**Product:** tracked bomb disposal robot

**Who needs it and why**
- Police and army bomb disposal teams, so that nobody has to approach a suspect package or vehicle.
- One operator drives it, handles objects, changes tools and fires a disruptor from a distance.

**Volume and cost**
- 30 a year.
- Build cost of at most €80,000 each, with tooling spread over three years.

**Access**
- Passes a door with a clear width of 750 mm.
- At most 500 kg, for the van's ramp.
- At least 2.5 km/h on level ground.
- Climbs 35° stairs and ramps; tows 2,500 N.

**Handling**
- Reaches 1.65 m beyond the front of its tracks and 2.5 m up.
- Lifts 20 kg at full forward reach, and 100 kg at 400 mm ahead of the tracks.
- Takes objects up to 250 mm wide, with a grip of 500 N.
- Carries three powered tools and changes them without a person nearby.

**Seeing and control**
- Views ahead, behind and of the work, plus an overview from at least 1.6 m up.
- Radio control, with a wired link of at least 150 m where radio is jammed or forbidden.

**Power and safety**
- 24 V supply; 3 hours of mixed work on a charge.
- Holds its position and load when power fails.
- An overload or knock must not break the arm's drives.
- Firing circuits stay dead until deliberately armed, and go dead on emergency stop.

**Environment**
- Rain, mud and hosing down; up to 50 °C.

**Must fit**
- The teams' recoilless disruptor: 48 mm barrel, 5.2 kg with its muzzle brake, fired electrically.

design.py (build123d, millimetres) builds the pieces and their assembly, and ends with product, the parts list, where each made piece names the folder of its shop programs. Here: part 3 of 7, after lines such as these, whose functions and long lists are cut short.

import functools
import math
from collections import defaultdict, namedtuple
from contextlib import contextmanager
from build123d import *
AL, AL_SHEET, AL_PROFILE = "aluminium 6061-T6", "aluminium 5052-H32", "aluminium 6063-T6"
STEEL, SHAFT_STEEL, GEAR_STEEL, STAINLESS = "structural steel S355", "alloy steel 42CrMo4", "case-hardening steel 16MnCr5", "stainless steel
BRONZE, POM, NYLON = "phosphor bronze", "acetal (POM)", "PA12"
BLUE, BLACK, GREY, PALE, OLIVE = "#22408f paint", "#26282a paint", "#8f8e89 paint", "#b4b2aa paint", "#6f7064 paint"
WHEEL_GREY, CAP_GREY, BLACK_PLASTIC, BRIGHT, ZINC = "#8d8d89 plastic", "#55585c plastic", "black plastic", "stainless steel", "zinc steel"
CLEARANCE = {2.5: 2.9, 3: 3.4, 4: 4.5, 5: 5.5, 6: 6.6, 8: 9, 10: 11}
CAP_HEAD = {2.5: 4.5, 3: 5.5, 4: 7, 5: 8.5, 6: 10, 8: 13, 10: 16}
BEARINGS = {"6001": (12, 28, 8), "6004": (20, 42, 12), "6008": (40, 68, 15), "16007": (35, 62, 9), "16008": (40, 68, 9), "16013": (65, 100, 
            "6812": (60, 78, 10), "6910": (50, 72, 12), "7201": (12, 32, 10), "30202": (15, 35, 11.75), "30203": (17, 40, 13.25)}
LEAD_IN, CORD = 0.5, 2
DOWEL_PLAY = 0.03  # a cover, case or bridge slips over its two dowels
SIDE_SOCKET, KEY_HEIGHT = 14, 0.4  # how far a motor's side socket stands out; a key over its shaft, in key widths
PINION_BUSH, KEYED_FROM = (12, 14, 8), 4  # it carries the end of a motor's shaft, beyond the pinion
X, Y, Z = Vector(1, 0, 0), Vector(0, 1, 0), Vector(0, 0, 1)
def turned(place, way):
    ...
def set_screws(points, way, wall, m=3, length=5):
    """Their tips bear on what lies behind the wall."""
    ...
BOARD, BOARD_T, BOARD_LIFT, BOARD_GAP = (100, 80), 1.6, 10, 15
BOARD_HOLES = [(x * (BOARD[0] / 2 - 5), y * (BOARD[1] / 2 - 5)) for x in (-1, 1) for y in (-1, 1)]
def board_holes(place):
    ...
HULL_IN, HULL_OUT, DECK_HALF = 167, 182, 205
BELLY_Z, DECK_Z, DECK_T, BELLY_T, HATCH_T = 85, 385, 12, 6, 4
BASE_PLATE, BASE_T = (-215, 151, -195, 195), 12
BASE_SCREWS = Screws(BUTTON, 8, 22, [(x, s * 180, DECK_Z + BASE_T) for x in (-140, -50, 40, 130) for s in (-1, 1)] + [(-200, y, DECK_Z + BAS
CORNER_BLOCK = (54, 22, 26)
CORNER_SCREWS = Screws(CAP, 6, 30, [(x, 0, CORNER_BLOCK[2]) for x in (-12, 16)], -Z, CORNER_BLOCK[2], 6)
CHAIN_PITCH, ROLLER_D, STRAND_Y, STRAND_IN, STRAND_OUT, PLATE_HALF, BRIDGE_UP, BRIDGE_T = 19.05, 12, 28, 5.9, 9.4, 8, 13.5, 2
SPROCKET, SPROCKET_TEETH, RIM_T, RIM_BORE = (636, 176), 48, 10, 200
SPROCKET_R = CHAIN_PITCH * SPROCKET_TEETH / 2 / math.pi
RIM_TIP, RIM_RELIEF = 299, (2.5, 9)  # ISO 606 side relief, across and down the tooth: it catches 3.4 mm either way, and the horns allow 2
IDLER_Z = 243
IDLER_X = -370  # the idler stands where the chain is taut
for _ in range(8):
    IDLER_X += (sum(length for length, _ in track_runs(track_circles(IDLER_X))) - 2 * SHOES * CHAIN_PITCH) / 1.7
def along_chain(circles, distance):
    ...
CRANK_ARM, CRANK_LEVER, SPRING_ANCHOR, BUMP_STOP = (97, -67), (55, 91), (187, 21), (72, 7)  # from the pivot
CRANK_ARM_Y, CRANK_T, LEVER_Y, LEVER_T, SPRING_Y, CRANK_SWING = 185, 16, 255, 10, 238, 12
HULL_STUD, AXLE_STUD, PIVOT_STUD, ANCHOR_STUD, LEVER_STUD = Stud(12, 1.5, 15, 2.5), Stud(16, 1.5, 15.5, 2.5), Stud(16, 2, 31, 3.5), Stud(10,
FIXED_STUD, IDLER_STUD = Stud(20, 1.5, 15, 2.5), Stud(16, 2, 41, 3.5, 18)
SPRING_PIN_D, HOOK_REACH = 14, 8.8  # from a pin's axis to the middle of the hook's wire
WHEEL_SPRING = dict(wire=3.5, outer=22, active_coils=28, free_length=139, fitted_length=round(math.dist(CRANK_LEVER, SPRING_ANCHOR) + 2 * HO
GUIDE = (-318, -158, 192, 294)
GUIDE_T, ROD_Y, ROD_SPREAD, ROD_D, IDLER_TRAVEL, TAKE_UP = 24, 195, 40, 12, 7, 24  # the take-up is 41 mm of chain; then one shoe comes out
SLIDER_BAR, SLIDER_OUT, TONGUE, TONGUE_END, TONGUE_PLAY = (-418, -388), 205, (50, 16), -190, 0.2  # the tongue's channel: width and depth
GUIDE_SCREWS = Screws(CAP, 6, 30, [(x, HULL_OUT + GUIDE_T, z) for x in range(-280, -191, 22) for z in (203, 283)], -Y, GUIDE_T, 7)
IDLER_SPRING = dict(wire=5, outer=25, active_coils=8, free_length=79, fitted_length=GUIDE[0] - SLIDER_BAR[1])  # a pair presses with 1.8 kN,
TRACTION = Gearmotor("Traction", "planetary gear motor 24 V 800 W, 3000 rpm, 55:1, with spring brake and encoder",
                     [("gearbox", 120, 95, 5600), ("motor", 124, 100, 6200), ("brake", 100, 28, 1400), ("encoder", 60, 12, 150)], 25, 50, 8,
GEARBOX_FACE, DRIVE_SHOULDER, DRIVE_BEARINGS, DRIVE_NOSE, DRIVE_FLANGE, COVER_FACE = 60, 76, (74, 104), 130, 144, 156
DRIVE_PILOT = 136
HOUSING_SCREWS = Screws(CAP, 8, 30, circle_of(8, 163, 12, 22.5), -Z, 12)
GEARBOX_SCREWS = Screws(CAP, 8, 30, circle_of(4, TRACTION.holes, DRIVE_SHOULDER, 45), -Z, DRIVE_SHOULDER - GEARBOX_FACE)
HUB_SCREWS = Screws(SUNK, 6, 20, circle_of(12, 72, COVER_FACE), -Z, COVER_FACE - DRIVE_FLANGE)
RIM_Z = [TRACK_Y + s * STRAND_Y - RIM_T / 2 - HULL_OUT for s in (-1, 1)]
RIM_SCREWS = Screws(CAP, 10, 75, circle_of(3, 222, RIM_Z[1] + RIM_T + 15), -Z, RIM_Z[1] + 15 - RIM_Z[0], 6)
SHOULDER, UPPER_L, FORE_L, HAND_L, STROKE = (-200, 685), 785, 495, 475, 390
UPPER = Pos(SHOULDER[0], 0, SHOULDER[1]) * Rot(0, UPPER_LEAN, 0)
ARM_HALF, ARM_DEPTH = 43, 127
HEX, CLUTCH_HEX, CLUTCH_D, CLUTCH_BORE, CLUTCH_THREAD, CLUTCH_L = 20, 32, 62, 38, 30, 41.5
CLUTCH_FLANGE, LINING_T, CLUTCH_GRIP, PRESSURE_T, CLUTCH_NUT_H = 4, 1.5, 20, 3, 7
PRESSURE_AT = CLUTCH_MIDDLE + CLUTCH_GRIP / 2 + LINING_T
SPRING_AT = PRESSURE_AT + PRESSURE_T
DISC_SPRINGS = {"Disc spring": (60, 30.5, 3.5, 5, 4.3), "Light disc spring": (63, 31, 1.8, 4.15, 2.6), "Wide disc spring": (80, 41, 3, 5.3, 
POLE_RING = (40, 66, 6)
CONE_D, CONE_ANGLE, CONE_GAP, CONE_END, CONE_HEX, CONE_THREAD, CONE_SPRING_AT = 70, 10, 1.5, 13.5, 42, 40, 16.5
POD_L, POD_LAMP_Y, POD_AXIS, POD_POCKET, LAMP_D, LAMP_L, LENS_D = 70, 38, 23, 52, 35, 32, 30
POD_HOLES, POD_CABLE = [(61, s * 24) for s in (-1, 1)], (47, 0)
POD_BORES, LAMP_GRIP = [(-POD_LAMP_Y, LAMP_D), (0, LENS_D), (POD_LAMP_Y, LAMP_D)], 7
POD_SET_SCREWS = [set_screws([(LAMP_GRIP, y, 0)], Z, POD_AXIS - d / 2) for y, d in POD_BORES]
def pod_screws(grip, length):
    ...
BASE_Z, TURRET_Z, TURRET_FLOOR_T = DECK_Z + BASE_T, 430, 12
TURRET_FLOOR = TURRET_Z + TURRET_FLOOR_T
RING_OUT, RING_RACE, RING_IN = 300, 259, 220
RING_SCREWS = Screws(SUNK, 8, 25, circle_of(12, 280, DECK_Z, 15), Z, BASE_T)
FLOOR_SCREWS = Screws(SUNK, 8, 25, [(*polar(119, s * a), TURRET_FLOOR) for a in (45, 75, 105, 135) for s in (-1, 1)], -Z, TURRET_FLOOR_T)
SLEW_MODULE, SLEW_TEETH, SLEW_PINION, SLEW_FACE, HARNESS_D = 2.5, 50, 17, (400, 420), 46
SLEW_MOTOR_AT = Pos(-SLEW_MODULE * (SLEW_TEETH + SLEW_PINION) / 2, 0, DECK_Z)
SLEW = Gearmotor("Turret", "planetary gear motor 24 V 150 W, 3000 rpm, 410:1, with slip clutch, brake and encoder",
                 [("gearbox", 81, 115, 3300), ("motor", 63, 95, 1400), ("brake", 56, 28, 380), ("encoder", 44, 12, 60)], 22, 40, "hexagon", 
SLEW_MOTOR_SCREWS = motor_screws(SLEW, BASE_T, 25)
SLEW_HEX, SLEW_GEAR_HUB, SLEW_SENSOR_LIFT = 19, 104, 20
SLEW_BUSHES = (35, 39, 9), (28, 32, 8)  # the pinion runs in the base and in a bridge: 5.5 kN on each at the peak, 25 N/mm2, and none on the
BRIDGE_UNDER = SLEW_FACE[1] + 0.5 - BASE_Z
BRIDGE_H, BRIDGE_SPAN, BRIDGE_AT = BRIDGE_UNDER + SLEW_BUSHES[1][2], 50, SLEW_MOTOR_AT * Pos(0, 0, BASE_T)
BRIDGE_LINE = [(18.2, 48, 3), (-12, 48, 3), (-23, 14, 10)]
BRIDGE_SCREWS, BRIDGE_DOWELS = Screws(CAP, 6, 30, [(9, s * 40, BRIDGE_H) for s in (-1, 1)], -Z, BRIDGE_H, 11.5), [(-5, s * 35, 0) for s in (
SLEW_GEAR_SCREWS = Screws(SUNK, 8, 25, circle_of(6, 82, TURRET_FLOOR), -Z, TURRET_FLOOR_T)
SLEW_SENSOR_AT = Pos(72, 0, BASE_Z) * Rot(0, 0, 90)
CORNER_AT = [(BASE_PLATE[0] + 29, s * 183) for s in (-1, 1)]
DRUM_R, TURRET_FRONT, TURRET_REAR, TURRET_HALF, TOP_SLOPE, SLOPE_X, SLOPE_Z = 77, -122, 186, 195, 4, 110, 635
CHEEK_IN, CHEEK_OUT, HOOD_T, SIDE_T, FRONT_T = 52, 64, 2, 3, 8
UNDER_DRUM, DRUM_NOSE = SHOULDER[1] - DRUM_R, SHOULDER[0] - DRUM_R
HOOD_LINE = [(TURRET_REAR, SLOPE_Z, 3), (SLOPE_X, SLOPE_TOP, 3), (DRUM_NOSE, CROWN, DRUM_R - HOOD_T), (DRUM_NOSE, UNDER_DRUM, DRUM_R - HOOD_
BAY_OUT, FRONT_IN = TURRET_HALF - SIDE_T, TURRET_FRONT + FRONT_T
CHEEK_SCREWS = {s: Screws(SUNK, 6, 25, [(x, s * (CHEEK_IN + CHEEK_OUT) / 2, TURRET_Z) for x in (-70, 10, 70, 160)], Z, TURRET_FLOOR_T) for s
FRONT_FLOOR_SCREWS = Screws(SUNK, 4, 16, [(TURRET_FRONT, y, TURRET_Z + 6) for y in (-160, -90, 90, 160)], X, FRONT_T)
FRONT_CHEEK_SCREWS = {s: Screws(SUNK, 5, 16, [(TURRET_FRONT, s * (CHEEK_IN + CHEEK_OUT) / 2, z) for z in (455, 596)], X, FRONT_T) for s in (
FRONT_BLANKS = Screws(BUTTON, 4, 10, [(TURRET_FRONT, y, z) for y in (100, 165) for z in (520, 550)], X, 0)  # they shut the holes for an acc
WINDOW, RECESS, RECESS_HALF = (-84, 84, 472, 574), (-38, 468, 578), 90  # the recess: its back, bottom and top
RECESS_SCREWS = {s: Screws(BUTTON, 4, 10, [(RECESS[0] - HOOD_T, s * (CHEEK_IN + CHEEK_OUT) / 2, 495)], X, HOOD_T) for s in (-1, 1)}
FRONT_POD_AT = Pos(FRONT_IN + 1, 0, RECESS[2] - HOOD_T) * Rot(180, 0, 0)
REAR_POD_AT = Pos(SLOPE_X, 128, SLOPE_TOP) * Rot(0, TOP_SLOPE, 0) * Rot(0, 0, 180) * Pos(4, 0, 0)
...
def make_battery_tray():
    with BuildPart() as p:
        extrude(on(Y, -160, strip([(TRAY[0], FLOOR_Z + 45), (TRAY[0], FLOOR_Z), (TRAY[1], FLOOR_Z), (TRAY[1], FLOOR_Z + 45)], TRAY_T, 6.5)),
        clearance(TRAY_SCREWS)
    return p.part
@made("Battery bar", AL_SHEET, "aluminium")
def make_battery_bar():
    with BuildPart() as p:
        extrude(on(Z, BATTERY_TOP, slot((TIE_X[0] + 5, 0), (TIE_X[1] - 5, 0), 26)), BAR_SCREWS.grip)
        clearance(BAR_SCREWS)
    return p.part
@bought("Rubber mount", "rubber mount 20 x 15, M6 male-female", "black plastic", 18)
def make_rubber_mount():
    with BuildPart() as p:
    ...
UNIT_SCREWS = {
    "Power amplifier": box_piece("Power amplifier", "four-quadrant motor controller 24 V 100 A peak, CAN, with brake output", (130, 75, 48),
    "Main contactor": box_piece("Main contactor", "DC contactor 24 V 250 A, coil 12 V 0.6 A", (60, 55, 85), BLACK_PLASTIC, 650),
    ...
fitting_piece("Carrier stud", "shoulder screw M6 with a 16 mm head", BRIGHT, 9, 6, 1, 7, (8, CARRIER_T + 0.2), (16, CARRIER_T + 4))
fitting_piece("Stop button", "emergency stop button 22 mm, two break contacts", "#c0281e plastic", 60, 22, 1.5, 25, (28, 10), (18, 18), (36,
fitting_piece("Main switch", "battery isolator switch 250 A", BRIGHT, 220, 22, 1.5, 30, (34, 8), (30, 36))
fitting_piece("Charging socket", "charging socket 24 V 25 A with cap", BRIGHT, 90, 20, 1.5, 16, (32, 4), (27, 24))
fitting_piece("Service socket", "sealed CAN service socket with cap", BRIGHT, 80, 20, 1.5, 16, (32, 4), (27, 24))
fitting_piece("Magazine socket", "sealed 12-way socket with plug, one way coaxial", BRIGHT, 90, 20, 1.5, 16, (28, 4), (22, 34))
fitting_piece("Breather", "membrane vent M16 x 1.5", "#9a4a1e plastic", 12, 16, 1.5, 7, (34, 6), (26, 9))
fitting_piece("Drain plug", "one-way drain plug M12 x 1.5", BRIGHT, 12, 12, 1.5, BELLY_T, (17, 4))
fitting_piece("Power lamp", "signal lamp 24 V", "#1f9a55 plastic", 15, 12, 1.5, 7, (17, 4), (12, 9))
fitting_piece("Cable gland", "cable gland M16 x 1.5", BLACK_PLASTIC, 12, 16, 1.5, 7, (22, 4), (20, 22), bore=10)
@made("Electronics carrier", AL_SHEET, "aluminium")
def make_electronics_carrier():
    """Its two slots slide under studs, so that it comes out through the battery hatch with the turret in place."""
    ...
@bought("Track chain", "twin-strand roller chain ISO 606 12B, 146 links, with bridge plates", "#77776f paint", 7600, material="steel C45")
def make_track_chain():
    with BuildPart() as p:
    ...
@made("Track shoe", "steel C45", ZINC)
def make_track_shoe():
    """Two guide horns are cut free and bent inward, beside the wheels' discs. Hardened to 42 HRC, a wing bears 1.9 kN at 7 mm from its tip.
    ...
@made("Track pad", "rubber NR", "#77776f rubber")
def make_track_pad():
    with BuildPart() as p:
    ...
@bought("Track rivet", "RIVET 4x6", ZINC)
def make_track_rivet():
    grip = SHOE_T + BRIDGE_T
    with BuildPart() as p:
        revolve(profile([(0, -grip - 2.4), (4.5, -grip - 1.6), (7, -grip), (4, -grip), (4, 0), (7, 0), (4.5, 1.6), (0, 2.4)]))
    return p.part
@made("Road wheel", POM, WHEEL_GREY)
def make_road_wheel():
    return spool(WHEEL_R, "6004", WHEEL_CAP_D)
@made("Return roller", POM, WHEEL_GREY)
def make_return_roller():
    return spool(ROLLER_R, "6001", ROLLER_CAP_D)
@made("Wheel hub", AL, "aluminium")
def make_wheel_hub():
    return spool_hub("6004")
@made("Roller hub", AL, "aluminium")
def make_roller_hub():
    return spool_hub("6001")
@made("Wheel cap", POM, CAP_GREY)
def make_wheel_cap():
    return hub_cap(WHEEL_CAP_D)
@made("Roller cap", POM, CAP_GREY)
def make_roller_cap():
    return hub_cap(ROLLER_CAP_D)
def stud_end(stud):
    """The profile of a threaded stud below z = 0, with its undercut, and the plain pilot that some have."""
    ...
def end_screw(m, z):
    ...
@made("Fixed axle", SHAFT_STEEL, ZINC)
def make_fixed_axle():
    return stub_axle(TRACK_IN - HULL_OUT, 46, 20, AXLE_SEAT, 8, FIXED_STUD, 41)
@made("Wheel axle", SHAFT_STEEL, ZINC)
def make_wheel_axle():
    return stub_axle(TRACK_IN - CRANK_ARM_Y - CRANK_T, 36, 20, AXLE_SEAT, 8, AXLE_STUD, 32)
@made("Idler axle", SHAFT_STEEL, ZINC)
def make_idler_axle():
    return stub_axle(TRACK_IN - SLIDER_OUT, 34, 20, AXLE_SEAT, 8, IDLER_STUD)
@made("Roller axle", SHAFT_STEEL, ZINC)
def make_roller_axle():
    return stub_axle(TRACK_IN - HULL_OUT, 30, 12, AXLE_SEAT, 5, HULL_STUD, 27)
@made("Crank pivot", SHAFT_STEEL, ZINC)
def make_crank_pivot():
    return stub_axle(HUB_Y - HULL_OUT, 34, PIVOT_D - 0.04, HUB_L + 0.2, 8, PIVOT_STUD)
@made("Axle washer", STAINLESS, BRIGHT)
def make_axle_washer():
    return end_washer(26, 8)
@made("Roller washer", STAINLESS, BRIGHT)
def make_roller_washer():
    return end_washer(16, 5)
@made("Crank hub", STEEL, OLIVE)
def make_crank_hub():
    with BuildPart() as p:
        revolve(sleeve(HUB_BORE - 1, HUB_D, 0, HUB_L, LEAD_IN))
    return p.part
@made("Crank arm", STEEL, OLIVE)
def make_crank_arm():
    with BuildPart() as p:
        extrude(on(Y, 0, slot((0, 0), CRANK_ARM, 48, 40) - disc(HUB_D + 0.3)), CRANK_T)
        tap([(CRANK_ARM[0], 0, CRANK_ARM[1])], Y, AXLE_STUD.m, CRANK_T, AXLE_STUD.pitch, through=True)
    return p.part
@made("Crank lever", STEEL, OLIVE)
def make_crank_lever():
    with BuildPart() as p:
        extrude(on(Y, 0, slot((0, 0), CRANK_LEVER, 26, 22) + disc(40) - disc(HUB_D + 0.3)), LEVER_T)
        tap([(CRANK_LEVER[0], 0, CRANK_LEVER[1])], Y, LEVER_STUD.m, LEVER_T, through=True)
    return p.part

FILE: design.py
def post(length, diameter, stud, head=0):
    """A pin on a stud, tightened by a bar through it; a spring's hook lies under its head."""
    end = [(diameter, length), (head, length, LEAD_IN), (head, length + 4, 1), (0, length + 4)] if head else [(diameter, length, 1), (0, length)]
    with BuildPart() as p:
        revolve(profile([*stud_end(stud), (diameter, 0), *end]))
        drill([(diameter / 2, 0, length - 10)], -X, 4, diameter)
    return p.part


@made("Spring anchor", STAINLESS, BRIGHT)
def make_spring_anchor():
    return post(SPRING_Y - HULL_OUT + 2.5, SPRING_PIN_D, ANCHOR_STUD, 16.5)


@made("Spring pin", STAINLESS, BRIGHT)
def make_spring_pin():
    return post(LEVER_Y - SPRING_Y + 2.5, SPRING_PIN_D, LEVER_STUD, 16.5)


@made("Bump stop", SHAFT_STEEL, ZINC)
def make_bump_stop():
    """The crank's arm meets one at full bump, and its spring holds it against another at rest"""
    arm = math.atan2(CRANK_ARM[1], CRANK_ARM[0]) + math.radians(CRANK_SWING)
    flank = arm + math.pi / 2 - math.asin(4 / math.hypot(*CRANK_ARM))
    return post(23, round(2 * (BUMP_STOP[0] * math.cos(flank) + BUMP_STOP[1] * math.sin(flank) - 24), 1), HULL_STUD)


def coil(spring, hooks=False):
    wire, length, loop = spring["wire"], spring["fitted_length"], (spring["outer"] - spring["wire"]) / 2
    start = (2 * loop - wire / 2) * hooks
    with BuildPart() as p:
        revolve(sleeve(2 * loop - wire, 2 * loop + wire, start, length - start))
        if hooks:
            with Locations((0, 0, loop), (0, 0, length - loop)):
                Torus(loop, wire / 2, rotation=(90, 0, 0))
            extrude(disc(2 * spring["outer"]), length, mode=Mode.INTERSECT)
    return p.part


@made("Wheel spring", "spring steel", "blackened steel")
def make_wheel_spring():
    return coil(WHEEL_SPRING, hooks=True)


@made("Idler spring", "spring steel", "#b3261e paint")
def make_idler_spring():
    return coil(IDLER_SPRING)


@made("Tensioner block", AL, OLIVE)
def make_tensioner_block():
    """Its channel guides the slider's tongue against the hull. To take up wear, the nuts draw the springs back and the block is moved forward along its two slots."""
    with BuildPart() as p:
        extrude(on(Y, 0, rect(*GUIDE, 3)), GUIDE_T)
        extrude(on(Y, 0, rect(*GUIDE[:2], IDLER_Z - TONGUE[0] / 2, IDLER_Z + TONGUE[0] / 2)), TONGUE[1], mode=Mode.SUBTRACT)
        (first, _, low), (last, _, high) = GUIDE_SCREWS.points[0], GUIDE_SCREWS.points[-1]
        for width, depth in ((CLEARANCE[GUIDE_SCREWS.m], GUIDE_T), (CAP_HEAD[GUIDE_SCREWS.m] + 1.5, GUIDE_SCREWS.sunk)):
            extrude(on(Y, GUIDE_T, *[slot((first, z), (last + TAKE_UP, z), width) for z in (low, high)]), -depth, mode=Mode.SUBTRACT)
        tap([(GUIDE[0], ROD_Y - HULL_OUT, IDLER_Z + s * ROD_SPREAD) for s in (-1, 1)], X, ROD_D, 24)
    return p.part


@made("Tensioner rod", STAINLESS, BRIGHT)
def make_tensioner_rod():
    length = GUIDE[0] - SLIDER_BAR[0]
    with BuildPart() as p:
        revolve(profile([(0, -20), (ROD_D, -20, 1), (ROD_D, -3), (9.5, -3), (9.5, 0), (ROD_D + 0.45, 0), (ROD_D + 0.45, length - 3), (9.5, length - 3), (9.5, length), (ROD_D, length), (ROD_D, length + 30, 1), (0, length + 30)]))
        thread(True, ROD_D, (0, 0, -3), (0, 0, -20))
        thread(True, ROD_D, (0, 0, length), (0, 0, length + 30))
    return p.part


@made("Idler slider", SHAFT_STEEL, ZINC)
def make_idler_slider():
    """A T whose greased tongue takes the idler's moments; its step meets the tensioner block when the springs give. A knock of 15 kN on the idler bends it with 490 N/mm2, of 650 at yield."""
    (front, back), half = SLIDER_BAR, TONGUE[0] / 2 - TONGUE_PLAY
    inner, outer = HULL_OUT + TONGUE_PLAY - ROD_Y, SLIDER_OUT - ROD_Y
    with BuildPart() as p:
        extrude(on(Y, inner, outline([(front, -56, 4), (back, -56, 2), (back, -half, 4), (TONGUE_END, -half, 4), (TONGUE_END, half, 4), (back, half, 4), (back, 56, 2), (front, 56, 4)])), outer - inner)
        extrude(on(Y, inner + TONGUE[1] - 2 * TONGUE_PLAY, rect(GUIDE[0] - IDLER_TRAVEL, TONGUE_END, -half, half)), GUIDE_T, mode=Mode.SUBTRACT)
        drill([(front, 0, s * ROD_SPREAD) for s in (-1, 1)], X, ROD_D + 1, back - front)
        drill([(IDLER_X, outer, 0)], -Y, IDLER_STUD.m, outer - inner, ream=True)
    return p.part


# ---- Track drive
gearmotor_pieces(TRACTION)


@made("Drive housing", AL, BLACK)
def make_drive_housing():
    _, seat, width = BEARINGS["6008"]
    inner, outer = DRIVE_BEARINGS
    with BuildPart() as p:
        revolve(profile([(126, -6, LEAD_IN), (DRIVE_PILOT, -6, 1), (DRIVE_PILOT, 0), (180, 0, LEAD_IN), (180, 12, LEAD_IN), (142, 12), (142, DRIVE_SHOULDER, 2), (88, DRIVE_SHOULDER), (88, DRIVE_NOSE, 1), (seat, DRIVE_NOSE, LEAD_IN),
                         (seat, outer), (seat - 6, outer), (seat - 6, inner + width), (seat, inner + width), (seat, inner - 6), (TRACTION.pilot + 0.05, inner - 6), (TRACTION.pilot + 0.05, GEARBOX_FACE, LEAD_IN), (126, GEARBOX_FACE)]))
        clearance(HOUSING_SCREWS)
        clearance(GEARBOX_SCREWS)
    return p.part


@made("Drive shaft", SHAFT_STEEL, ZINC)
def make_drive_shaft():
    bore, _, width = BEARINGS["6008"]
    nut, shoulder = DRIVE_BEARINGS[0] - 10, DRIVE_BEARINGS[1] + width
    with BuildPart() as p:
        revolve(profile([(TRACTION.shaft + 0.03, nut, LEAD_IN), (bore, nut, 1), (bore, DRIVE_BEARINGS[0] - 1), (37.6, DRIVE_BEARINGS[0] - 1), (37.6, DRIVE_BEARINGS[0] + 2), (bore, DRIVE_BEARINGS[0] + 2), (bore, shoulder), (48, shoulder, 1), (48, DRIVE_NOSE + 2), (90, DRIVE_NOSE + 2, LEAD_IN),
                         (90, DRIVE_FLANGE, LEAD_IN), (TRACTION.shaft + 0.03, DRIVE_FLANGE, LEAD_IN)]))
        thread(True, bore, (0, 0, nut), (0, 0, DRIVE_BEARINGS[0] - 1), 1.5)
        keyway(TRACTION, nut, DRIVE_FLANGE)
        tapped(HUB_SCREWS, DRIVE_FLANGE - DRIVE_NOSE - 2)
    return p.part


def keyway(unit, z0, z1):
    """DIN 6885, broached."""
    width, depth = unit.key + 0.02, unit.shaft / 2 + KEY_HEIGHT * unit.key + 0.2
    _features[-1]["broach"] = {"from": z0, "to": z1, "section": {"type": "keyway", "w": width, "to": depth}}
    extrude(on(Z, z0, rect(0, depth, -width / 2, width / 2)), z1 - z0, mode=Mode.SUBTRACT)


def sprocket_gaps():
    seat = ROLLER_D / 2 + 0.3
    gap = wrapped([(SPROCKET_R, 0, seat), (SPROCKET_R + 8, 0, seat + 3)])
    return Sketch([Rot(0, 0, 360 * k / SPROCKET_TEETH) * gap for k in range(SPROCKET_TEETH)])


def sprocket_rim(threaded):
    side, down = RIM_RELIEF
    with BuildPart() as p:
        revolve(profile([(RIM_BORE, 0), (RIM_TIP - 2 * down, 0), (RIM_TIP, side), (RIM_TIP, RIM_T - side), (RIM_TIP - 2 * down, RIM_T), (RIM_BORE, RIM_T)]))
        extrude(sprocket_gaps(), RIM_T, mode=Mode.SUBTRACT)
        holes = [(x, y, RIM_T) for x, y, _ in RIM_SCREWS.points]
        tap(holes, -Z, RIM_SCREWS.m, RIM_T, through=True) if threaded else drill(holes, -Z, CLEARANCE[RIM_SCREWS.m], RIM_T)
    return p.part


@made("Inner sprocket rim", "steel C45", OLIVE)
def make_inner_sprocket_rim():
    return sprocket_rim(True)


@made("Outer sprocket rim", "steel C45", OLIVE)
def make_outer_sprocket_rim():
    return sprocket_rim(False)


@made("Sprocket spacer", AL, BLACK)
def make_sprocket_spacer():
    z0, z1, pilot = RIM_Z[0] + RIM_T, RIM_Z[1], RIM_BORE - 0.4
    with BuildPart() as p:
        revolve(profile([(186, z0 - 4), (pilot, z0 - 4, LEAD_IN), (pilot, z0), (244, z0, LEAD_IN), (244, z1, LEAD_IN), (pilot, z1), (pilot, z1 + 4, LEAD_IN), (186, z1 + 4)]))
        clearance(RIM_SCREWS, RIM_SCREWS.points[0][2] - z1, z1 - z0)
    return p.part


@made("Sprocket cover", AL, GREY)
def make_sprocket_cover():
    z0, flange = RIM_Z[1] + RIM_T, RIM_SCREWS.points[0][2]
    with BuildPart() as p:
        revolve(profile([(186, z0 - 4), (RIM_BORE - 0.4, z0 - 4, LEAD_IN), (RIM_BORE - 0.4, z0), (250, z0, LEAD_IN), (250, flange, 3), (190, flange), (176, COVER_FACE - 12), (162, COVER_FACE - 12), (156, COVER_FACE, 2), (0, COVER_FACE),
                         (0, DRIVE_FLANGE), (90.06, DRIVE_FLANGE), (90.06, DRIVE_FLANGE - 4, LEAD_IN), (150, DRIVE_FLANGE - 4), (186, z0 + 4)]))
        clearance(HUB_SCREWS)
        clearance(RIM_SCREWS, depth=15)
    return p.part


# ---- Slip clutches
def hexagon_bore(across_flats, z0, z1):
    _features[-1]["broach"] = {"from": z0, "to": z1, "section": {"type": "hex", "af": across_flats}}
    extrude(on(Z, z0, hexagon(across_flats)), z1 - z0, mode=Mode.SUBTRACT)


def flats(across_flats, z0, z1):
    """A hexagon milled on a round shaft."""
    extrude(on(Z, z0, disc(2 * across_flats) - hexagon(across_flats)), z1 - z0, mode=Mode.SUBTRACT)


@made("Clutch hub", SHAFT_STEEL, "steel")
def make_clutch_hub():
    """The hexagon on its barrel drives the ring that the spring presses."""
    barrel, neck, start = CLUTCH_BORE - 0.04, SPRING_AT - 0.5, SPRING_AT + 2.5
    with BuildPart() as p:
        revolve(profile([(HEX + 0.05, 0, LEAD_IN), (CLUTCH_D, 0, LEAD_IN), (CLUTCH_D, CLUTCH_FLANGE), (barrel, CLUTCH_FLANGE), (barrel, neck), (27.8, neck), (27.8, start), (CLUTCH_THREAD, start), (CLUTCH_THREAD, CLUTCH_L, 1), (HEX + 0.05, CLUTCH_L)]))
        thread(True, CLUTCH_THREAD, (0, 0, start), (0, 0, CLUTCH_L), 1.5)
        flats(CLUTCH_HEX, PRESSURE_AT - LINING_T, neck)
        hexagon_bore(HEX + 0.05, 0, CLUTCH_L)
    return p.part


def cone_at(distance):
    """The diameter of the wrist clutch's cones at that distance from the wheel's middle."""
    return round(CONE_D + (2 * distance - WRIST_WORM.width) * math.tan(math.radians(CONE_ANGLE)), 2)


@made("Cone hub", SHAFT_STEEL, "steel")
def make_cone_hub():
    """The wrist gear's hollow output shaft: it runs in both bearings, and the hand's shaft slides into its bore and hexagon."""
    (right, _, width), left = BEARINGS["16008"], BEARINGS["16007"][0]
    start, neck, bore = HUB_ENDS[0], CONE_SPRING_AT - 0.5, PITCH_HEX + 0.05
    with BuildPart() as p:
        revolve(profile([(PITCH_JOURNAL, start, 1), (right, start, LEAD_IN), (right, HUB_BEARING + width), (WRIST_POLE_RING[0], HUB_BEARING + width, LEAD_IN), (WRIST_POLE_RING[0], -CONE_END), (cone_at(CONE_END), -CONE_END),
                         (cone_at(CONE_GAP), -CONE_GAP), (48, -CONE_GAP), (48, neck), (37.6, neck), (37.6, neck + 3), (CONE_THREAD, neck + 3), (CONE_THREAD, -PITCH_LEFT, 1), (left, -PITCH_LEFT), (left, HUB_ENDS[1], LEAD_IN),
                         (bore, HUB_ENDS[1]), (bore, PITCH_HEX_FROM + 4), (PITCH_JOURNAL, PITCH_HEX_FROM + 1)]))
        thread(True, CONE_THREAD, (0, 0, neck + 3), (0, 0, -PITCH_LEFT), 1.5)
        flats(CONE_HEX, -CONE_GAP, neck)
        hexagon_bore(bore, *HUB_ENDS)
    return p.part


@made("Cone ring", SHAFT_STEEL, "steel")
def make_cone_ring():
    bore, flange = CONE_HEX + 0.1, DISC_SPRINGS["Wide disc spring"][0] + 1
    with BuildPart() as p:
        revolve(profile([(bore, CONE_GAP, LEAD_IN), (cone_at(CONE_GAP), CONE_GAP), (cone_at(CONE_END), CONE_END), (flange, CONE_END), (flange, CONE_SPRING_AT, LEAD_IN), (bore, CONE_SPRING_AT)]))
        hexagon_bore(bore, CONE_GAP, CONE_SPRING_AT)
    return p.part


@made("Pressure ring", STAINLESS, "steel")
def make_pressure_ring():
    with BuildPart() as p:
        extrude(on(Z, PRESSURE_AT, disc(CLUTCH_D) - hexagon(CLUTCH_HEX + 0.4)), PRESSURE_T)
    return p.part


def disc_spring(outside, inside, thickness, height):
    """As fitted."""
    with BuildPart() as p:
        revolve(profile([(outside, 0), (outside - 3, 0), (inside, height - thickness), (inside, height), (inside + 4.5, height), (outside, thickness)]))
    return p.part


for name, (outside, inside, thickness, free, fitted) in DISC_SPRINGS.items():
    bought(name, f"disc spring DIN 2093, {outside} x {inside} x {thickness}, {free} high when free", "blackened steel", round(0.0062 * (outside ** 2 - inside ** 2) * thickness))(functools.partial(disc_spring, outside, inside, thickness, fitted))
ring_piece("Sintered lining", "sintered bronze friction lining 62 x 38.5 x 1.5", CLUTCH_BORE + 0.5, CLUTCH_D, LINING_T, "bronze", 18)
ring_piece("Friction lining", "friction lining 62 x 38.5 x 1.5", CLUTCH_BORE + 0.5, CLUTCH_D, LINING_T, "#4a3b2c plastic", 6)
ring_piece("Lock nut M30", "slotted lock nut KM6, M30 x 1.5", CLUTCH_THREAD, 45, CLUTCH_NUT_H, grams=43, nut=1.5)
SENSOR_SCREWS = box_piece("Angle sensor", "magnetic absolute angle sensor, read head that counts turns without power, with flying lead and keyed plug", (14, 12, 10), "#1d5c3a plastic", 8, 3, socket=0)
ring_piece("Pole ring", "magnetic pole ring 40 x 66 x 6", POLE_RING[0] + 0.05, *POLE_RING[1:], "blackened steel", 80)
ring_piece("Wrist pole ring", "magnetic pole ring 46 x 88 x 4", WRIST_POLE_RING[0] + 0.05, *WRIST_POLE_RING[1:], "blackened steel", 125)
ring_piece("Turret pole ring", "magnetic pole ring 104 x 130 x 6", SLEW_GEAR_HUB + 0.05, 130, 6, "blackened steel", 190)


# ---- Boards
def bare_board():
    with BuildPart() as p:
        extrude(rect(-BOARD[0] / 2, BOARD[0] / 2, -BOARD[1] / 2, BOARD[1] / 2), BOARD_T)
        bores([(x, y, 0) for x, y in BOARD_HOLES], Z, 3.2, BOARD_T)
    return p.part


@made("Axis board", "FR4", "green")
def make_axis_board():
    return bare_board()


@made("Controller board", "FR4", "green")
def make_controller_board():
    return bare_board()


@made("Firing board", "FR4", "green")
def make_firing_board():
    return bare_board()


# ---- Camera pod
@made("Camera pod", AL, "#5b5c5a paint")
def make_camera_pod():
    half = POD_LAMP_Y + 21
    with BuildPart() as p:
        extrude(on(X, 0, outline([(-half, 0, 16), (half, 0, 16), (half, 42, 18), (22, 49, 8), (-22, 49, 8), (-half, 42, 18)])), POD_L)
        extrude(on(Z, 0, *[outline([(POD_L - 18, s * half), (POD_L, s * half), (POD_L, s * (half - 22))]) for s in (-1, 1)]), 49, mode=Mode.SUBTRACT)
        extrude(on(X, 0, rect(-POD_LAMP_Y, POD_LAMP_Y, POD_AXIS - 7, POD_AXIS + 7)), POD_POCKET, mode=Mode.SUBTRACT)
        for (y, d), screws in zip(POD_BORES, POD_SET_SCREWS):
            drill([(0, y, POD_AXIS)], X, d, POD_POCKET, flat=True, ream=True)
            tapped(screws, POD_AXIS - d / 2 + 0.5)
        tapped(pod_screws(0, 9))
        drill([(*POD_CABLE, 0)], Z, 7, POD_AXIS - 10)
    return p.part


@bought("Lamp", "halogen reflector lamp MR11 12 V 10 W, sealed in a metal can", "chrome", 30)
def make_lamp():
    with BuildPart() as p:
        revolve(profile([(0, 0), (14, 0), (LAMP_D, LAMP_L - 12), (LAMP_D, LAMP_L, 1), (LAMP_D - 6, LAMP_L), (LAMP_D - 8, LAMP_L - 1.5), (0, LAMP_L - 1.5)]))
    return p.part


@bought("Driving camera", "sealed colour camera 12 V, 30 mm barrel", "#14161c plastic", 70)
def make_driving_camera():
    with BuildPart() as p:
        revolve(profile([(0, 0), (LENS_D, 0, 1), (LENS_D, 40, 1), (22, 40), (18, 36), (0, 38)]))
    return p.part


# ---- Turret
gearmotor_pieces(SLEW)
gearmotor_pieces(LIFT)
SLEWING_RING = "four-point slewing ring bearing 300 x 220 x 33, sealed"


@bought("Slewing ring outer", SLEWING_RING, "#4a4840 paint", 3800)
def make_slewing_ring_outer():
    with BuildPart() as p:
        revolve(sleeve(RING_RACE, RING_OUT, BASE_Z, TURRET_Z - 5, 1))
        tapped(RING_SCREWS)
    return p.part


@bought("Slewing ring inner", SLEWING_RING, "#4a4840 paint", 3300)
def make_slewing_ring_inner():
    with BuildPart() as p:
        revolve(sleeve(RING_IN, RING_RACE - 0.2, BASE_Z + 3, TURRET_Z, 1))
        tapped(FLOOR_SCREWS)
    return p.part

@made("Turret base", AL, BLACK)
def make_turret_base():
    with BuildPart() as p:
        extrude(on(Z, DECK_Z, rect(*BASE_PLATE, 3) - disc(HARNESS_D)), BASE_T)
        drill([SLEW_MOTOR_AT.position], Z, SLEW.pilot + 0.2, 2.5, flat=True)
        drill([SLEW_MOTOR_AT.position + Z * 2.5], Z, SLEW_BUSHES[0][1], BASE_T - 2.5, flat=True, ream=True)
        drill([(BRIDGE_AT * Pos(x, y, -BASE_T)).position for x, y, _ in BRIDGE_DOWELS], Z, 8, BASE_T, ream=True)
        for screws in (BASE_SCREWS, RING_SCREWS, SLEW_MOTOR_SCREWS.moved(SLEW_MOTOR_AT)):
            clearance(screws)
        for screws in (SENSOR_SCREWS.moved(SLEW_SENSOR_AT), BRIDGE_SCREWS.moved(BRIDGE_AT), *[CORNER_SCREWS.moved(Pos(x, y, BASE_Z)) for x, y in CORNER_AT]):
            tapped(screws, BASE_T)
    return p.part


@made("Corner block", AL, BLACK)
def make_corner_block():
    length, width, height = CORNER_BLOCK
    with BuildPart() as p:
        extrude(rect(-length / 2, length / 2, -width / 2, width / 2, 3), height)
        clearance(CORNER_SCREWS)
    return p.part


def gear_blank(module, teeth):
    return module * (teeth + 2)


@made("Slewing gear", SHAFT_STEEL, "steel")
def make_slewing_gear():
    (z0, z1), tip = SLEW_FACE, gear_blank(SLEW_MODULE, SLEW_TEETH)
    with BuildPart() as p:
        revolve(profile([(HARNESS_D, z0, 2), (tip, z0), (tip, z1), (SLEW_GEAR_HUB, z1), (SLEW_GEAR_HUB, TURRET_Z, LEAD_IN), (59.8, TURRET_Z), (59.8, TURRET_Z + 6, LEAD_IN), (HARNESS_D, TURRET_Z + 6, 2)]))
        extrude(on(Z, z0, tooth_gaps(SLEW_MODULE, SLEW_TEETH, backlash=0.15)), z1 - z0, mode=Mode.SUBTRACT)
        tapped(SLEW_GEAR_SCREWS)
    return p.part


@made("Slewing pinion", SHAFT_STEEL, "steel")
def make_slewing_pinion():
    """It has a journal on each side of its teeth, and takes only torque from the gearbox's hexagon."""
    width, tip, bore = SLEW_FACE[1] - SLEW_FACE[0], gear_blank(SLEW_MODULE, SLEW_PINION), SLEW_HEX + 0.1
    (lower, upper), below, top = (bush[0] - 0.04 for bush in SLEW_BUSHES), DECK_Z + 2.5 - SLEW_FACE[0], BASE_Z + BRIDGE_H - SLEW_FACE[0]
    with BuildPart() as p:
        revolve(profile([(bore, below, 1), (lower, below, LEAD_IN), (lower, 0), (tip, 0), (tip, width), (upper, width), (upper, top, LEAD_IN), (bore, top)]))
        extrude(tooth_gaps(SLEW_MODULE, SLEW_PINION, backlash=0.15), width, mode=Mode.SUBTRACT)
        hexagon_bore(bore, below, top)
    return p.part


@made("Pinion bridge", AL, "aluminium")
def make_pinion_bridge():
    with BuildPart() as p:
        extrude(outline(BRIDGE_LINE + [(x, -y, r) for x, y, r in BRIDGE_LINE[::-1]]), BRIDGE_H)
        extrude(rect(-BRIDGE_SPAN, BRIDGE_SPAN, -BRIDGE_SPAN / 2, BRIDGE_SPAN / 2), BRIDGE_UNDER, mode=Mode.SUBTRACT)
        drill([(0, 0, BRIDGE_UNDER)], Z, *SLEW_BUSHES[1][1:], flat=True, ream=True)
        drill(BRIDGE_DOWELS, Z, 8 + DOWEL_PLAY, 12, ream=True)
        clearance(BRIDGE_SCREWS)
    return p.part


@made("Turret floor", AL, BLACK)
def make_turret_floor():
    with BuildPart() as p:
        extrude(on(Z, TURRET_Z, rect(FRONT_IN, TURRET_REAR - HOOD_T, -BAY_OUT, BAY_OUT) - disc(60)), TURRET_FLOOR_T)
        drill(TURRET_DRAINS, Z, 5, TURRET_FLOOR_T)
        for screws in (FLOOR_SCREWS, SLEW_GEAR_SCREWS, *CHEEK_SCREWS.values()):
            clearance(screws)
        for screws in (FRONT_FLOOR_SCREWS, CHANNEL_SCREWS, *HOOD_SCREWS.values(), side_screws(-1, FLOOR_EDGE), side_screws(1, FLOOR_EDGE)):
            tapped(screws)
    return p.part


def turret_outline(bottom, front, notch=()):
    return outline([(TURRET_REAR, bottom), *[(x, z, r + HOOD_T) for x, z, r in HOOD_LINE], (front, UNDER_DRUM), *notch, (front, bottom)])


RADIO_SCREWS = box_piece("Radio unit", "radio modem and video transmitter 12 V 25 W, sealed", (CHEEK_IN + CHEEK_OUT - 11, 118, 96), BLACK, 1700, 5)._replace(length=12)


def cheek(side, bore):
    """One of the two plates that carry the shoulder; the camera's recess is cut from its front edge."""
    back, low, high = RECESS
    extrude(on(Y, min(side * CHEEK_IN, side * CHEEK_OUT), turret_outline(TURRET_FLOOR, FRONT_IN, [(FRONT_IN, high), (back, high), (back, low), (FRONT_IN, low)])
               - disc(bore, *SHOULDER) - disc(85, LIFT_X, LIFT_Z) - disc(CHEEK_CABLE_D, *CHEEK_CABLE_HOLE)), CHEEK_OUT - CHEEK_IN)
    radio = RADIO_SCREWS.moved(RADIO_AT)
    for screws in (CHEEK_SCREWS[side], FRONT_CHEEK_SCREWS[side], RECESS_SCREWS[side], radio._replace(points=[p for p in radio.points if p.Y * side > 0])):
        tapped(screws)
    tap([(x, side * CHEEK_OUT, z) for x, z in BAY_POSTS + NOSE_POSTS * (side < 0)], Y * -side, 4, CHEEK_OUT - CHEEK_IN, through=True)


@made("Right cheek", AL, BLACK)
def make_right_cheek():
    with BuildPart() as p:
        cheek(1, REDUCER_FLANGE + 4)
        clearance(REDUCER_SCREWS.moved(REDUCER_AT))
        for screws in (BELL_SCREWS.moved(BELL_AT), UNIT_SCREWS["Video switch"].moved(VIDEO_AT)):
            tapped(screws, CHEEK_OUT - CHEEK_IN)
    return p.part


@made("Left cheek", AL, BLACK)
def make_left_cheek():
    _, seat, width = BEARINGS["6812"]
    with BuildPart() as p:
        cheek(-1, seat - 8)
        drill([(SHOULDER[0], -CHEEK_IN, SHOULDER[1])], -Y, seat, width, flat=True, ream=True)
        tap(board_holes(CONTROLLER_AT), Y, 3, CHEEK_OUT - CHEEK_IN, through=True)
        for screws in (SENSOR_SCREWS.moved(SHOULDER_SENSOR_AT), UNIT_SCREWS["Arm fuse block"].moved(ARM_FUSES_AT), *(UNIT_SCREWS["Power amplifier"].moved(place) for place in ARM_AMPLIFIERS)):
            tapped(screws, CHEEK_OUT - CHEEK_IN)
    return p.part


@made("Turret front", AL, BLACK)
def make_turret_front():
    with BuildPart() as p:
        extrude(on(X, TURRET_FRONT, rect(-BAY_OUT, BAY_OUT, TURRET_Z, UNDER_DRUM) - rect(*WINDOW, 4)), FRONT_T)
        for screws in (FRONT_FLOOR_SCREWS, *FRONT_CHEEK_SCREWS.values()):
            clearance(screws)
        for screws in (CHANNEL_TOP_SCREWS, side_screws(-1, FRONT_EDGE), side_screws(1, FRONT_EDGE)):
            tapped(screws)
        tapped(FRONT_BLANKS, FRONT_T)
        tap([(TURRET_FRONT, *spot) for spot in (FRONT_SOCKET, WHIP_GLAND)], X, 16, FRONT_T, 1.5, through=True)
    return p.part


@made("Camera recess", AL_SHEET, BLACK)
def make_camera_recess():
    back, low, high = RECESS
    with BuildPart() as p:
        extrude(on(Y, -RECESS_HALF, strip([(FRONT_IN, low), (back, low), (back, high), (FRONT_IN, high)], HOOD_T, HOOD_T)), 2 * RECESS_HALF)
        for screws in (*RECESS_SCREWS.values(), pod_screws(HOOD_T, 10).moved(FRONT_POD_AT)):
            clearance(screws)
        drill([(FRONT_POD_AT * Pos(*POD_CABLE, 0)).position], Z, 6, HOOD_T)
    return p.part


@made("Recess end", AL_SHEET, BLACK)
def make_recess_end():
    """It shuts the recess off from the bay beside it."""
    back, low, high = RECESS
    with BuildPart() as p:
        extrude(on(Y, 0, outline([(FRONT_IN, low), (back, low, 2 * HOOD_T), (back, high, 2 * HOOD_T), (FRONT_IN, high)])), HOOD_T)
    return p.part


def hood(side):
    extrude(on(Y, min(side * CHEEK_OUT, side * BAY_OUT), strip([(TURRET_REAR, TURRET_Z), *HOOD_LINE, (TURRET_FRONT, UNDER_DRUM)], HOOD_T, 3)), BAY_OUT - CHEEK_OUT)
    clearance(HOOD_SCREWS[side])


@made("Left hood", AL_SHEET, BLACK)
def make_left_hood():
    with BuildPart() as p:
        hood(-1)
        clearance(ANTENNA_SCREWS.moved(ANTENNA_AT[-1]), SIDE_T, HOOD_T)
    return p.part


@made("Right hood", AL_SHEET, BLACK)
def make_right_hood():
    with BuildPart() as p:
        hood(1)
        clearance(pod_screws(HOOD_T, 10).moved(REAR_POD_AT))
        drill([(REAR_POD_AT * Pos(*POD_CABLE, 0)).position], turned(REAR_POD_AT, -Z), 6, HOOD_T)
    return p.part


@made("Channel cover", AL_SHEET, BLACK)
def make_channel_cover():
    """The floor of the channel that the folded arm lies in."""
    with BuildPart() as p:
        extrude(on(Y, 0.3 - CHEEK_IN, strip([(TURRET_REAR, TURRET_Z), (TURRET_REAR, UNDER_DRUM + HOOD_T), (TURRET_FRONT - 3, UNDER_DRUM + HOOD_T)], HOOD_T, 3)), 2 * CHEEK_IN - 0.6)
        clearance(CHANNEL_SCREWS)
        clearance(CHANNEL_TOP_SCREWS)
        drill([(TURRET_REAR, 0, 505)], -X, 14, HOOD_T)
        drill([CARRIER_FOOT.position], -Z, CARRIER_GLAND + 0.3, HOOD_T)
    return p.part


def turret_side(side):
    extrude(on(Y, min(side * BAY_OUT, side * TURRET_HALF), turret_outline(TURRET_Z, TURRET_FRONT)), SIDE_T)
    clearance(side_screws(side, NOSE_POSTS + BAY_POSTS + FLOOR_EDGE + FRONT_EDGE))


@made("Left turret side", AL_SHEET, BLACK)
def make_left_turret_side():
    with BuildPart() as p:
        turret_side(-1)
        tap([(ANTENNA_SOCKET[0], -TURRET_HALF, ANTENNA_SOCKET[1])], Y, 12, SIDE_T, 1, through=True)
    return p.part


@made("Right turret side", AL_SHEET, BLACK)
def make_right_turret_side():
    with BuildPart() as p:
        turret_side(1)
        clearance(ANTENNA_SCREWS.moved(ANTENNA_AT[1]), SIDE_T, SIDE_T)
    return p.part


@made("Antenna bracket", AL_SHEET, BLACK)
def make_antenna_bracket():
    with BuildPart() as p:
        extrude(on(X, -16, strip([(-10, 0), (24, 0), (24, 40)], SIDE_T, 4)), 32)
        clearance(ANTENNA_SCREWS)
        tap([(0, 24, 27)], -Y, 12, SIDE_T, 1, through=True)
    return p.part


fitting_piece("Rod antenna", "video antenna 2.3 GHz", "#9b9b97 plastic", 60, 12, 1, 45, (18, 12), (9, 116))
fitting_piece("Whip antenna", "data antenna 430 MHz", BLACK_PLASTIC, 40, 12, 1, 25, (14, 22), (7, 60), (3, 170), (5, 176))
fitting_piece("Antenna socket", "N socket with right-angle plug", BRIGHT, 70, 12, 1, 10, (40, 3), (20, 22))
fitting_piece("Accessory socket", "sealed accessory socket with cap", BRIGHT, 60, 16, 1.5, 7, (30, 4), (24, 24))


@bought("Carrier foot", "fixed end for a 24 mm cable carrier, with a sealed M22 gland for eight leads, IP67", BLACK_PLASTIC, 45)
def make_carrier_foot():
    with BuildPart() as p:
        extrude(rect(-17, 30, -17, 17, 3), CARRIER_D + 4)
        extrude(disc(CARRIER_GLAND), -8)
        thread(True, CARRIER_GLAND, (0, 0, 0), (0, 0, -8), 1.5)
        bores([(0, 0, -8)], Z, 16, 22)
        bores([(30, 0, CARRIER_D / 2 + 2)], -X, CARRIER_D + 0.5, 43)
    return p.part


# ---- Shoulder drive
REDUCER = "planetary reducer 40:1, 1,500 N m, with output bearing and seals"


@bought("Reducer case", REDUCER, "steel", 5600)
def make_reducer_case():
    with BuildPart() as p:
        revolve(profile([(REDUCER_FLANGE + 0.1, 0), (REDUCER_D, 0, 1), (REDUCER_D, REDUCER_L, 1), (HEX + 0.1, REDUCER_L), (HEX + 0.1, 30.1), (30.2, 30.1), (30.2, 24.1), (REDUCER_FLANGE + 0.1, 24.1)]))
        tapped(REDUCER_SCREWS)
        tap([(REDUCER_AT.inverse() * Pos(x, CHEEK_OUT + REDUCER_L, z)).position for x, z in NOSE_POSTS], -Z, 4, 9)
    return p.part


@bought("Reducer flange", REDUCER, "blackened steel", 2400)
def make_reducer_flange():
    with BuildPart() as p:
        revolve(sleeve(0, REDUCER_FLANGE, ARM_HALF - CHEEK_OUT, 24, 1))
        tapped(FOOT_SCREWS.moved(UPPER).within(REDUCER_AT))
        bores([(REDUCER_AT.inverse() * UPPER * Pos(x, ARM_HALF, z)).position for x, z in FOOT_DOWELS], Z, 10, 12)
    return p.part


@bought("Reducer input shaft", REDUCER, "steel", 260)
def make_reducer_input_shaft():
    with BuildPart() as p:
        revolve(steps((30, 30), (HEX, REDUCER_L + 2), start=24.2))
        extrude(on(Z, REDUCER_L + 2, hexagon(HEX)), CLUTCH_L)
        tapped(end_screw(8, REDUCER_L + 2 + CLUTCH_L))
    return p.part


@made("Motor bell", AL, "aluminium")
def make_motor_bell():
    """Its wide holes let it shift a millimetre either way, to set the chain's slack."""
    inner = BELL_L - BELL_END
    with BuildPart() as p:
        revolve(profile([(83, 0, LEAD_IN), (120, 0, LEAD_IN), (120, 8, LEAD_IN), (92, 8), (92, BELL_L, 1), (LIFT.pilot + 0.05, BELL_L), (LIFT.pilot + 0.05, inner, LEAD_IN), (83, inner)]))
        drill([(x, y, z - WASHER_T) for x, y, z in BELL_SCREWS.points], -Z, 8, BELL_SCREWS.grip - WASHER_T)
        clearance(LIFT_MOTOR_SCREWS.moved(Pos(0, 0, inner)))
    return p.part


ring_piece("Washer M6", "ISO7089 M6", 6.4, 12, WASHER_T)
LIFT_ROLLERS = [along_chain(LIFT_CIRCLES, k * LIFT_PITCH) for k in range(LIFT_LINKS)]
SPROCKET_HUB = (38, -10, 15)  # the small one's: diameter, and its ends from the chain's middle
SPROCKET_SET_SCREW = set_screws([(-SPROCKET_HUB[0] / 2, 0, 11)], X, (SPROCKET_HUB[0] - LIFT.shaft) / 2, 8, 10)


def lift_sprocket(k, bore, hub, z0, z1):
    """The chain's middle is z = 0; a gap lies on +x."""
    radius, seat = LIFT_CIRCLES[k][2], LIFT_ROLLER / 2 + 0.25
    gap = wrapped([(radius, 0, seat), (radius + 6, 0, seat + 2.5)])
    extrude(disc(2 * radius + 8) - [Rot(0, 0, 360 * n / LIFT_TEETH[k]) * gap for n in range(LIFT_TEETH[k])], LIFT_TOOTH / 2, both=True)
    extrude(on(Z, z0, disc(hub)), z1 - z0)
    bores([(0, 0, z0)], Z, bore, z1 - z0)


@bought("Clutch sprocket", "steel sprocket ISO 606 08B, 19 teeth, with ground faces for a torque limiter", "steel", 340)
def make_clutch_sprocket():
    with BuildPart() as p:
        lift_sprocket(0, CLUTCH_BORE, CLUTCH_D, -CLUTCH_GRIP / 2, CLUTCH_GRIP / 2)
    return p.part


@bought("Shoulder sprocket", "steel sprocket ISO 606 08B, 13 teeth, bore 19 with keyway", "steel", 210)
def make_shoulder_sprocket():
    with BuildPart() as p:
        lift_sprocket(1, LIFT.shaft, *SPROCKET_HUB)
        keyway(LIFT, *SPROCKET_HUB[1:])
        tapped(SPROCKET_SET_SCREW, (SPROCKET_HUB[0] - LIFT.shaft) / 2 + 0.5)
    return p.part


@bought("Shoulder chain", "roller chain ISO 606 08B-1, 70 links", "blackened steel", 620, material="steel C45")
def make_shoulder_chain():
    with BuildPart() as p:
        plates = wrapped(LIFT_CIRCLES, LIFT_PLATE / 2) - wrapped(LIFT_CIRCLES, -LIFT_PLATE / 2)
        extrude(Sketch([on(Z, z, plates) for z in (-LIFT_OUTSIDE / 2, LIFT_INSIDE / 2)]), (LIFT_OUTSIDE - LIFT_INSIDE) / 2)
        with Locations(*[(x, y, 0) for x, y, _ in LIFT_ROLLERS]):
            Cylinder(LIFT_ROLLER / 2, LIFT_INSIDE + 2)
    return p.part


def lift_sprocket_at(k):
    """The frame of a sprocket, with a gap under one of the chain's rollers."""
    x = LIFT_CIRCLES[k][0]
    *_, angle = min(LIFT_ROLLERS, key=lambda roller: roller[0] * (1 - 2 * k))
    return LIFT_CHAIN_AT * Pos(x, 0, 0) * Rot(0, 0, angle)


@made("Trunnion", SHAFT_STEEL, ZINC)
def make_trunnion():
    """It stands out from the arm's left face, at z = 0."""
    bore, _, width = BEARINGS["6812"]
    gap = CHEEK_IN - ARM_HALF
    with BuildPart() as p:
        revolve(profile([(28, -TRUNNION_SEAT), (TRUNNION_D + 0.04, -TRUNNION_SEAT, 1), (TRUNNION_D + 0.04, 0), (bore + 5, 0, LEAD_IN), (bore + 5, gap), (bore, gap), (bore, gap + width + 4, LEAD_IN), (40, gap + width + 4),
                         (40, gap + width + 11, LEAD_IN), (28, gap + width + 11)]))
    return p.part

# ---- Worm stages
def worm(stage):
    """One start, right-handed; its groove passes +x at z = 0."""
    tip, root, (bore, _, width), lead = round(stage.worm_d + 2 * stage.module, 1), stage.worm_d - 2.5 * stage.module, BEARINGS[stage.bearing], stage.lead
    neck, journal, ends, shoulder, end = math.floor(root - 0.5), bore + 0.01, stage.worm_l / 2, stage.shoulder, stage.shoulder + width
    bevel = round((tip - neck) / 2 * math.tan(math.radians(30)), 1)  # the thread runs out blunt
    seat = stage.pin_at - SPUR_HUB / 2 if stage.hub_first else end + 4
    collar = [(bore - 0.2, end + 4 + LEAD_IN), (bore - 0.2, seat)] * stage.hub_first
    half = lambda d: lead / 4 + 0.03 + (d - stage.worm_d) / 2 * math.tan(math.radians(20))
    _features[-1]["worm"] = dict(lead=lead, root=root, tip=tip, floor=2 * half(root), length=stage.worm_l)
    with BuildPart(mode=Mode.PRIVATE) as turn:
        sweep(Plane.XZ * outline([(root / 2, -half(root)), (tip / 2 + 0.3, -half(tip + 0.6)), (tip / 2 + 0.3, half(tip + 0.6)), (root / 2, half(root))]), Edge.make_helix(lead, lead, stage.worm_d / 2), is_frenet=True)
    with BuildPart() as p:
        revolve(profile([(0, -end), (journal, -end, LEAD_IN), (journal, -shoulder), (neck, -shoulder), (neck, -ends), (tip, bevel - ends), (tip, ends - bevel), (neck, ends), (neck, shoulder), (journal, shoulder),
                         (journal, end + 4, *[LEAD_IN] * (not collar)), *collar, (stage.end - 0.02, seat), (stage.end - 0.02, stage.rear - 2, LEAD_IN), (0, stage.rear - 2)]))
        turns = math.ceil(ends / lead + 0.4)
        for k in range(-turns, turns):
            add(Pos(0, 0, k * lead) * turn.part, mode=Mode.SUBTRACT)
        drill([(0, stage.end / 2, stage.pin_at)], -Y, stage.pin[0], stage.end, ream=True)
    return p.part


@made("Elbow worm", SHAFT_STEEL, "steel")
def make_elbow_worm():
    return worm(ELBOW_WORM)


@made("Wrist worm", SHAFT_STEEL, "steel")
def make_wrist_worm():
    return worm(WRIST_WORM)


def worm_wheel(stage, bore):
    """Its middle plane is z = 0; bore is its profile from there to one face. Its flanks wrap the worm along a line; they are drawn helical"""
    pitch, half = stage.teeth * stage.lead / math.pi, stage.width / 2
    twist = math.degrees(stage.width * math.tan(math.radians(stage.angle)) * 2 / pitch)
    with BuildPart() as p:
        outside = round(pitch + 2.3 * stage.module, 1)
        revolve(profile([*[(d, -z) for d, z in bore], (outside, -half, 1), (outside, half, 1), *bore[::-1]]))
        Torus(stage.centres, stage.worm_d / 2 - stage.module, mode=Mode.SUBTRACT)  # the throat
        gaps = Pos(0, 0, -half * 1.1) * Rot(0, 0, -twist * 0.55) * tooth_gaps(stage.module, stage.teeth, stage.angle, 0.08)
        add([Solid.extrude_linear_with_rotation(gap, (0, 0, 0), Z * stage.width * 1.1, twist * 1.1) for gap in gaps.faces()], mode=Mode.SUBTRACT)
    return p.part


@bought("Elbow worm wheel", "throated worm wheel DIN 3975, CuAl10Fe5Ni5, 50 centres, module 2.5, 30 teeth, finish-bored", "bronze", 490)
def make_elbow_worm_wheel():
    return worm_wheel(ELBOW_WORM, [(CLUTCH_BORE, CLUTCH_GRIP / 2)])


@bought("Wrist worm wheel", "throated worm wheel DIN 3975, CuAl10Fe5Ni5, 63 centres, module 3.15, 30 teeth, finish-bored", "bronze", 680)
def make_wrist_worm_wheel():
    return worm_wheel(WRIST_WORM, [(cone_at(CONE_GAP), CONE_GAP), (CONE_D, WRIST_WORM.width / 2)])


def pinned_pinion(stage):
    tip, length, (pin, long) = gear_blank(SPUR_MODULE, stage.spur), SPUR_HUB + SPUR_FACE, stage.pin
    hub = long + 2
    with BuildPart() as p:
        revolve(profile([(stage.end, 0, LEAD_IN), (hub, 0, LEAD_IN), (hub, SPUR_HUB), (tip, SPUR_HUB), (tip, length), (stage.end, length, LEAD_IN)]))
        extrude(on(Z, SPUR_HUB, tooth_gaps(SPUR_MODULE, stage.spur)), SPUR_FACE, mode=Mode.SUBTRACT)
        drill([(hub / 2, 0, SPUR_HUB / 2)], -X, pin, hub, ream=True)
    return p.part


@made("Spur pinion", SHAFT_STEEL, "steel")
def make_spur_pinion():
    return pinned_pinion(ELBOW_WORM)


@made("Wrist pinion", SHAFT_STEEL, "steel")
def make_wrist_pinion():
    return pinned_pinion(WRIST_WORM)


def keyed_pinion(unit, teeth):
    """It is keyed and bonded on the motor's shaft, whose face is z = 0. The bush beyond it takes two thirds or more of the tooth force."""
    tip, bore, (z0, z1) = gear_blank(SPUR_MODULE, teeth), unit.shaft + BOND, keyed_face(unit)
    with BuildPart() as p:
        revolve(profile([(bore, KEYED_FROM, LEAD_IN), (21, KEYED_FROM, LEAD_IN), (21, z0), (tip, z0), (tip, z1), (bore, z1, LEAD_IN)]))
        extrude(on(Z, z0, tooth_gaps(SPUR_MODULE, teeth)), SPUR_FACE, mode=Mode.SUBTRACT)
        keyway(unit, KEYED_FROM, z1)
    return p.part


@made("Pitch pinion", SHAFT_STEEL, "steel")
def make_pitch_pinion():
    return keyed_pinion(PITCH_MOTOR, WRIST_WORM.spur)


@made("Roll pinion", SHAFT_STEEL, "steel")
def make_roll_pinion():
    return keyed_pinion(ROLL, SPUR_TEETH)


bush_piece("Pinion bush", *PINION_BUSH)


def bearing_reach(stage):
    """From the case's front to the worm's first bearing."""
    return -stage.front - stage.shoulder - BEARINGS[stage.bearing][2]


@made("Bearing plug", STAINLESS, BRIGHT)
def make_bearing_plug():
    """It sets the play of the elbow worm's bearings."""
    (m, pitch), length, nose = ELBOW_WORM.plug, bearing_reach(ELBOW_WORM), BEARINGS[ELBOW_WORM.bearing][1] - 2
    with BuildPart() as p:
        revolve(profile([(0, 0), (m, 0, 0.7), (m, length - 3, 0.7), (nose, length - 3), (nose, length), (nose - 7, length), (nose - 7, length - 2), (0, length - 2)]))
        thread(True, m, (0, 0, 0), (0, 0, length - 3), pitch)
        drill([(x, 0, 0) for x in (-10, 10)], Z, 4, 4)
    return p.part


@made("Bearing cap", AL, GREY)
def make_bearing_cap():
    """Its spigot is faced to the measured depth, and so sets the play of the wrist worm's bearings."""
    (square, thickness), length, seat = BEARING_CAP, bearing_reach(WRIST_WORM), BEARINGS[WRIST_WORM.bearing][1]
    with BuildPart() as p:
        extrude(rect(-square / 2, square / 2, -square / 2, square / 2, 6), -thickness)
        extrude(disc(seat - 0.1), length)
        drill([(0, 0, length)], -Z, seat - 8, 2, flat=True)
        clearance(BEARING_CAP_SCREWS)
    return p.part


def worm_room(stage):
    """The worm's bore, with the threads for its plug or cap, and the pocket for the spur pair."""
    (_, seat, width), mouth, pocket = BEARINGS[stage.bearing], Vector(stage.front, 0, stage.centres), stage.pocket
    if stage.plug:
        m, pitch = stage.plug
        drill([mouth], X, seat, stage.shoulder + width - stage.front, flat=True, ream=True, tap=m, pitch=pitch, tap_depth=10)
        bores([mouth], X, m, 10)
        thread(False, m, mouth, mouth + X * 10, pitch)
    else:
        drill([mouth], X, seat, stage.shoulder + width - stage.front, flat=True, ream=True)
        tapped(BEARING_CAP_SCREWS.moved(stage.axis * Pos(0, 0, stage.front)))
    extrude(on(X, stage.rear - pocket, slot((0, stage.centres), (0, stage.motor_z), gear_blank(SPUR_MODULE, stage.spur) + 2)), pocket, mode=Mode.SUBTRACT)
    drill([(stage.rear - pocket, 0, stage.centres)], -X, 28 if stage.hub_first else 25, stage.rear - pocket - stage.shoulder - width + 0.75)


# ---- Upper arm
gearmotor_pieces(BEND)
for name, sizes in BUSHES.items():
    bush_piece(name, *sizes)
ring_piece("Thrust washer", "bronze thrust washer 30.5 x 40 x 1", *THRUST_WASHER, THRUST_WASHER_T, "bronze", 5, material=BRONZE)
ring_piece("Spiral ring", "light spiral retaining ring for a 40 mm shaft", *ELBOW_CLIP, "blackened steel", flexible=True)  # drawn as one plain ring
fitting_piece("Arm bumper", "rubber buffer 20 x 18, M6", BLACK_PLASTIC, 12, 6, 1, 20, (20, 12), (16, 18))


def arm_outline():
    return slot((0, 0), (0, UPPER_L), ARM_DEPTH)
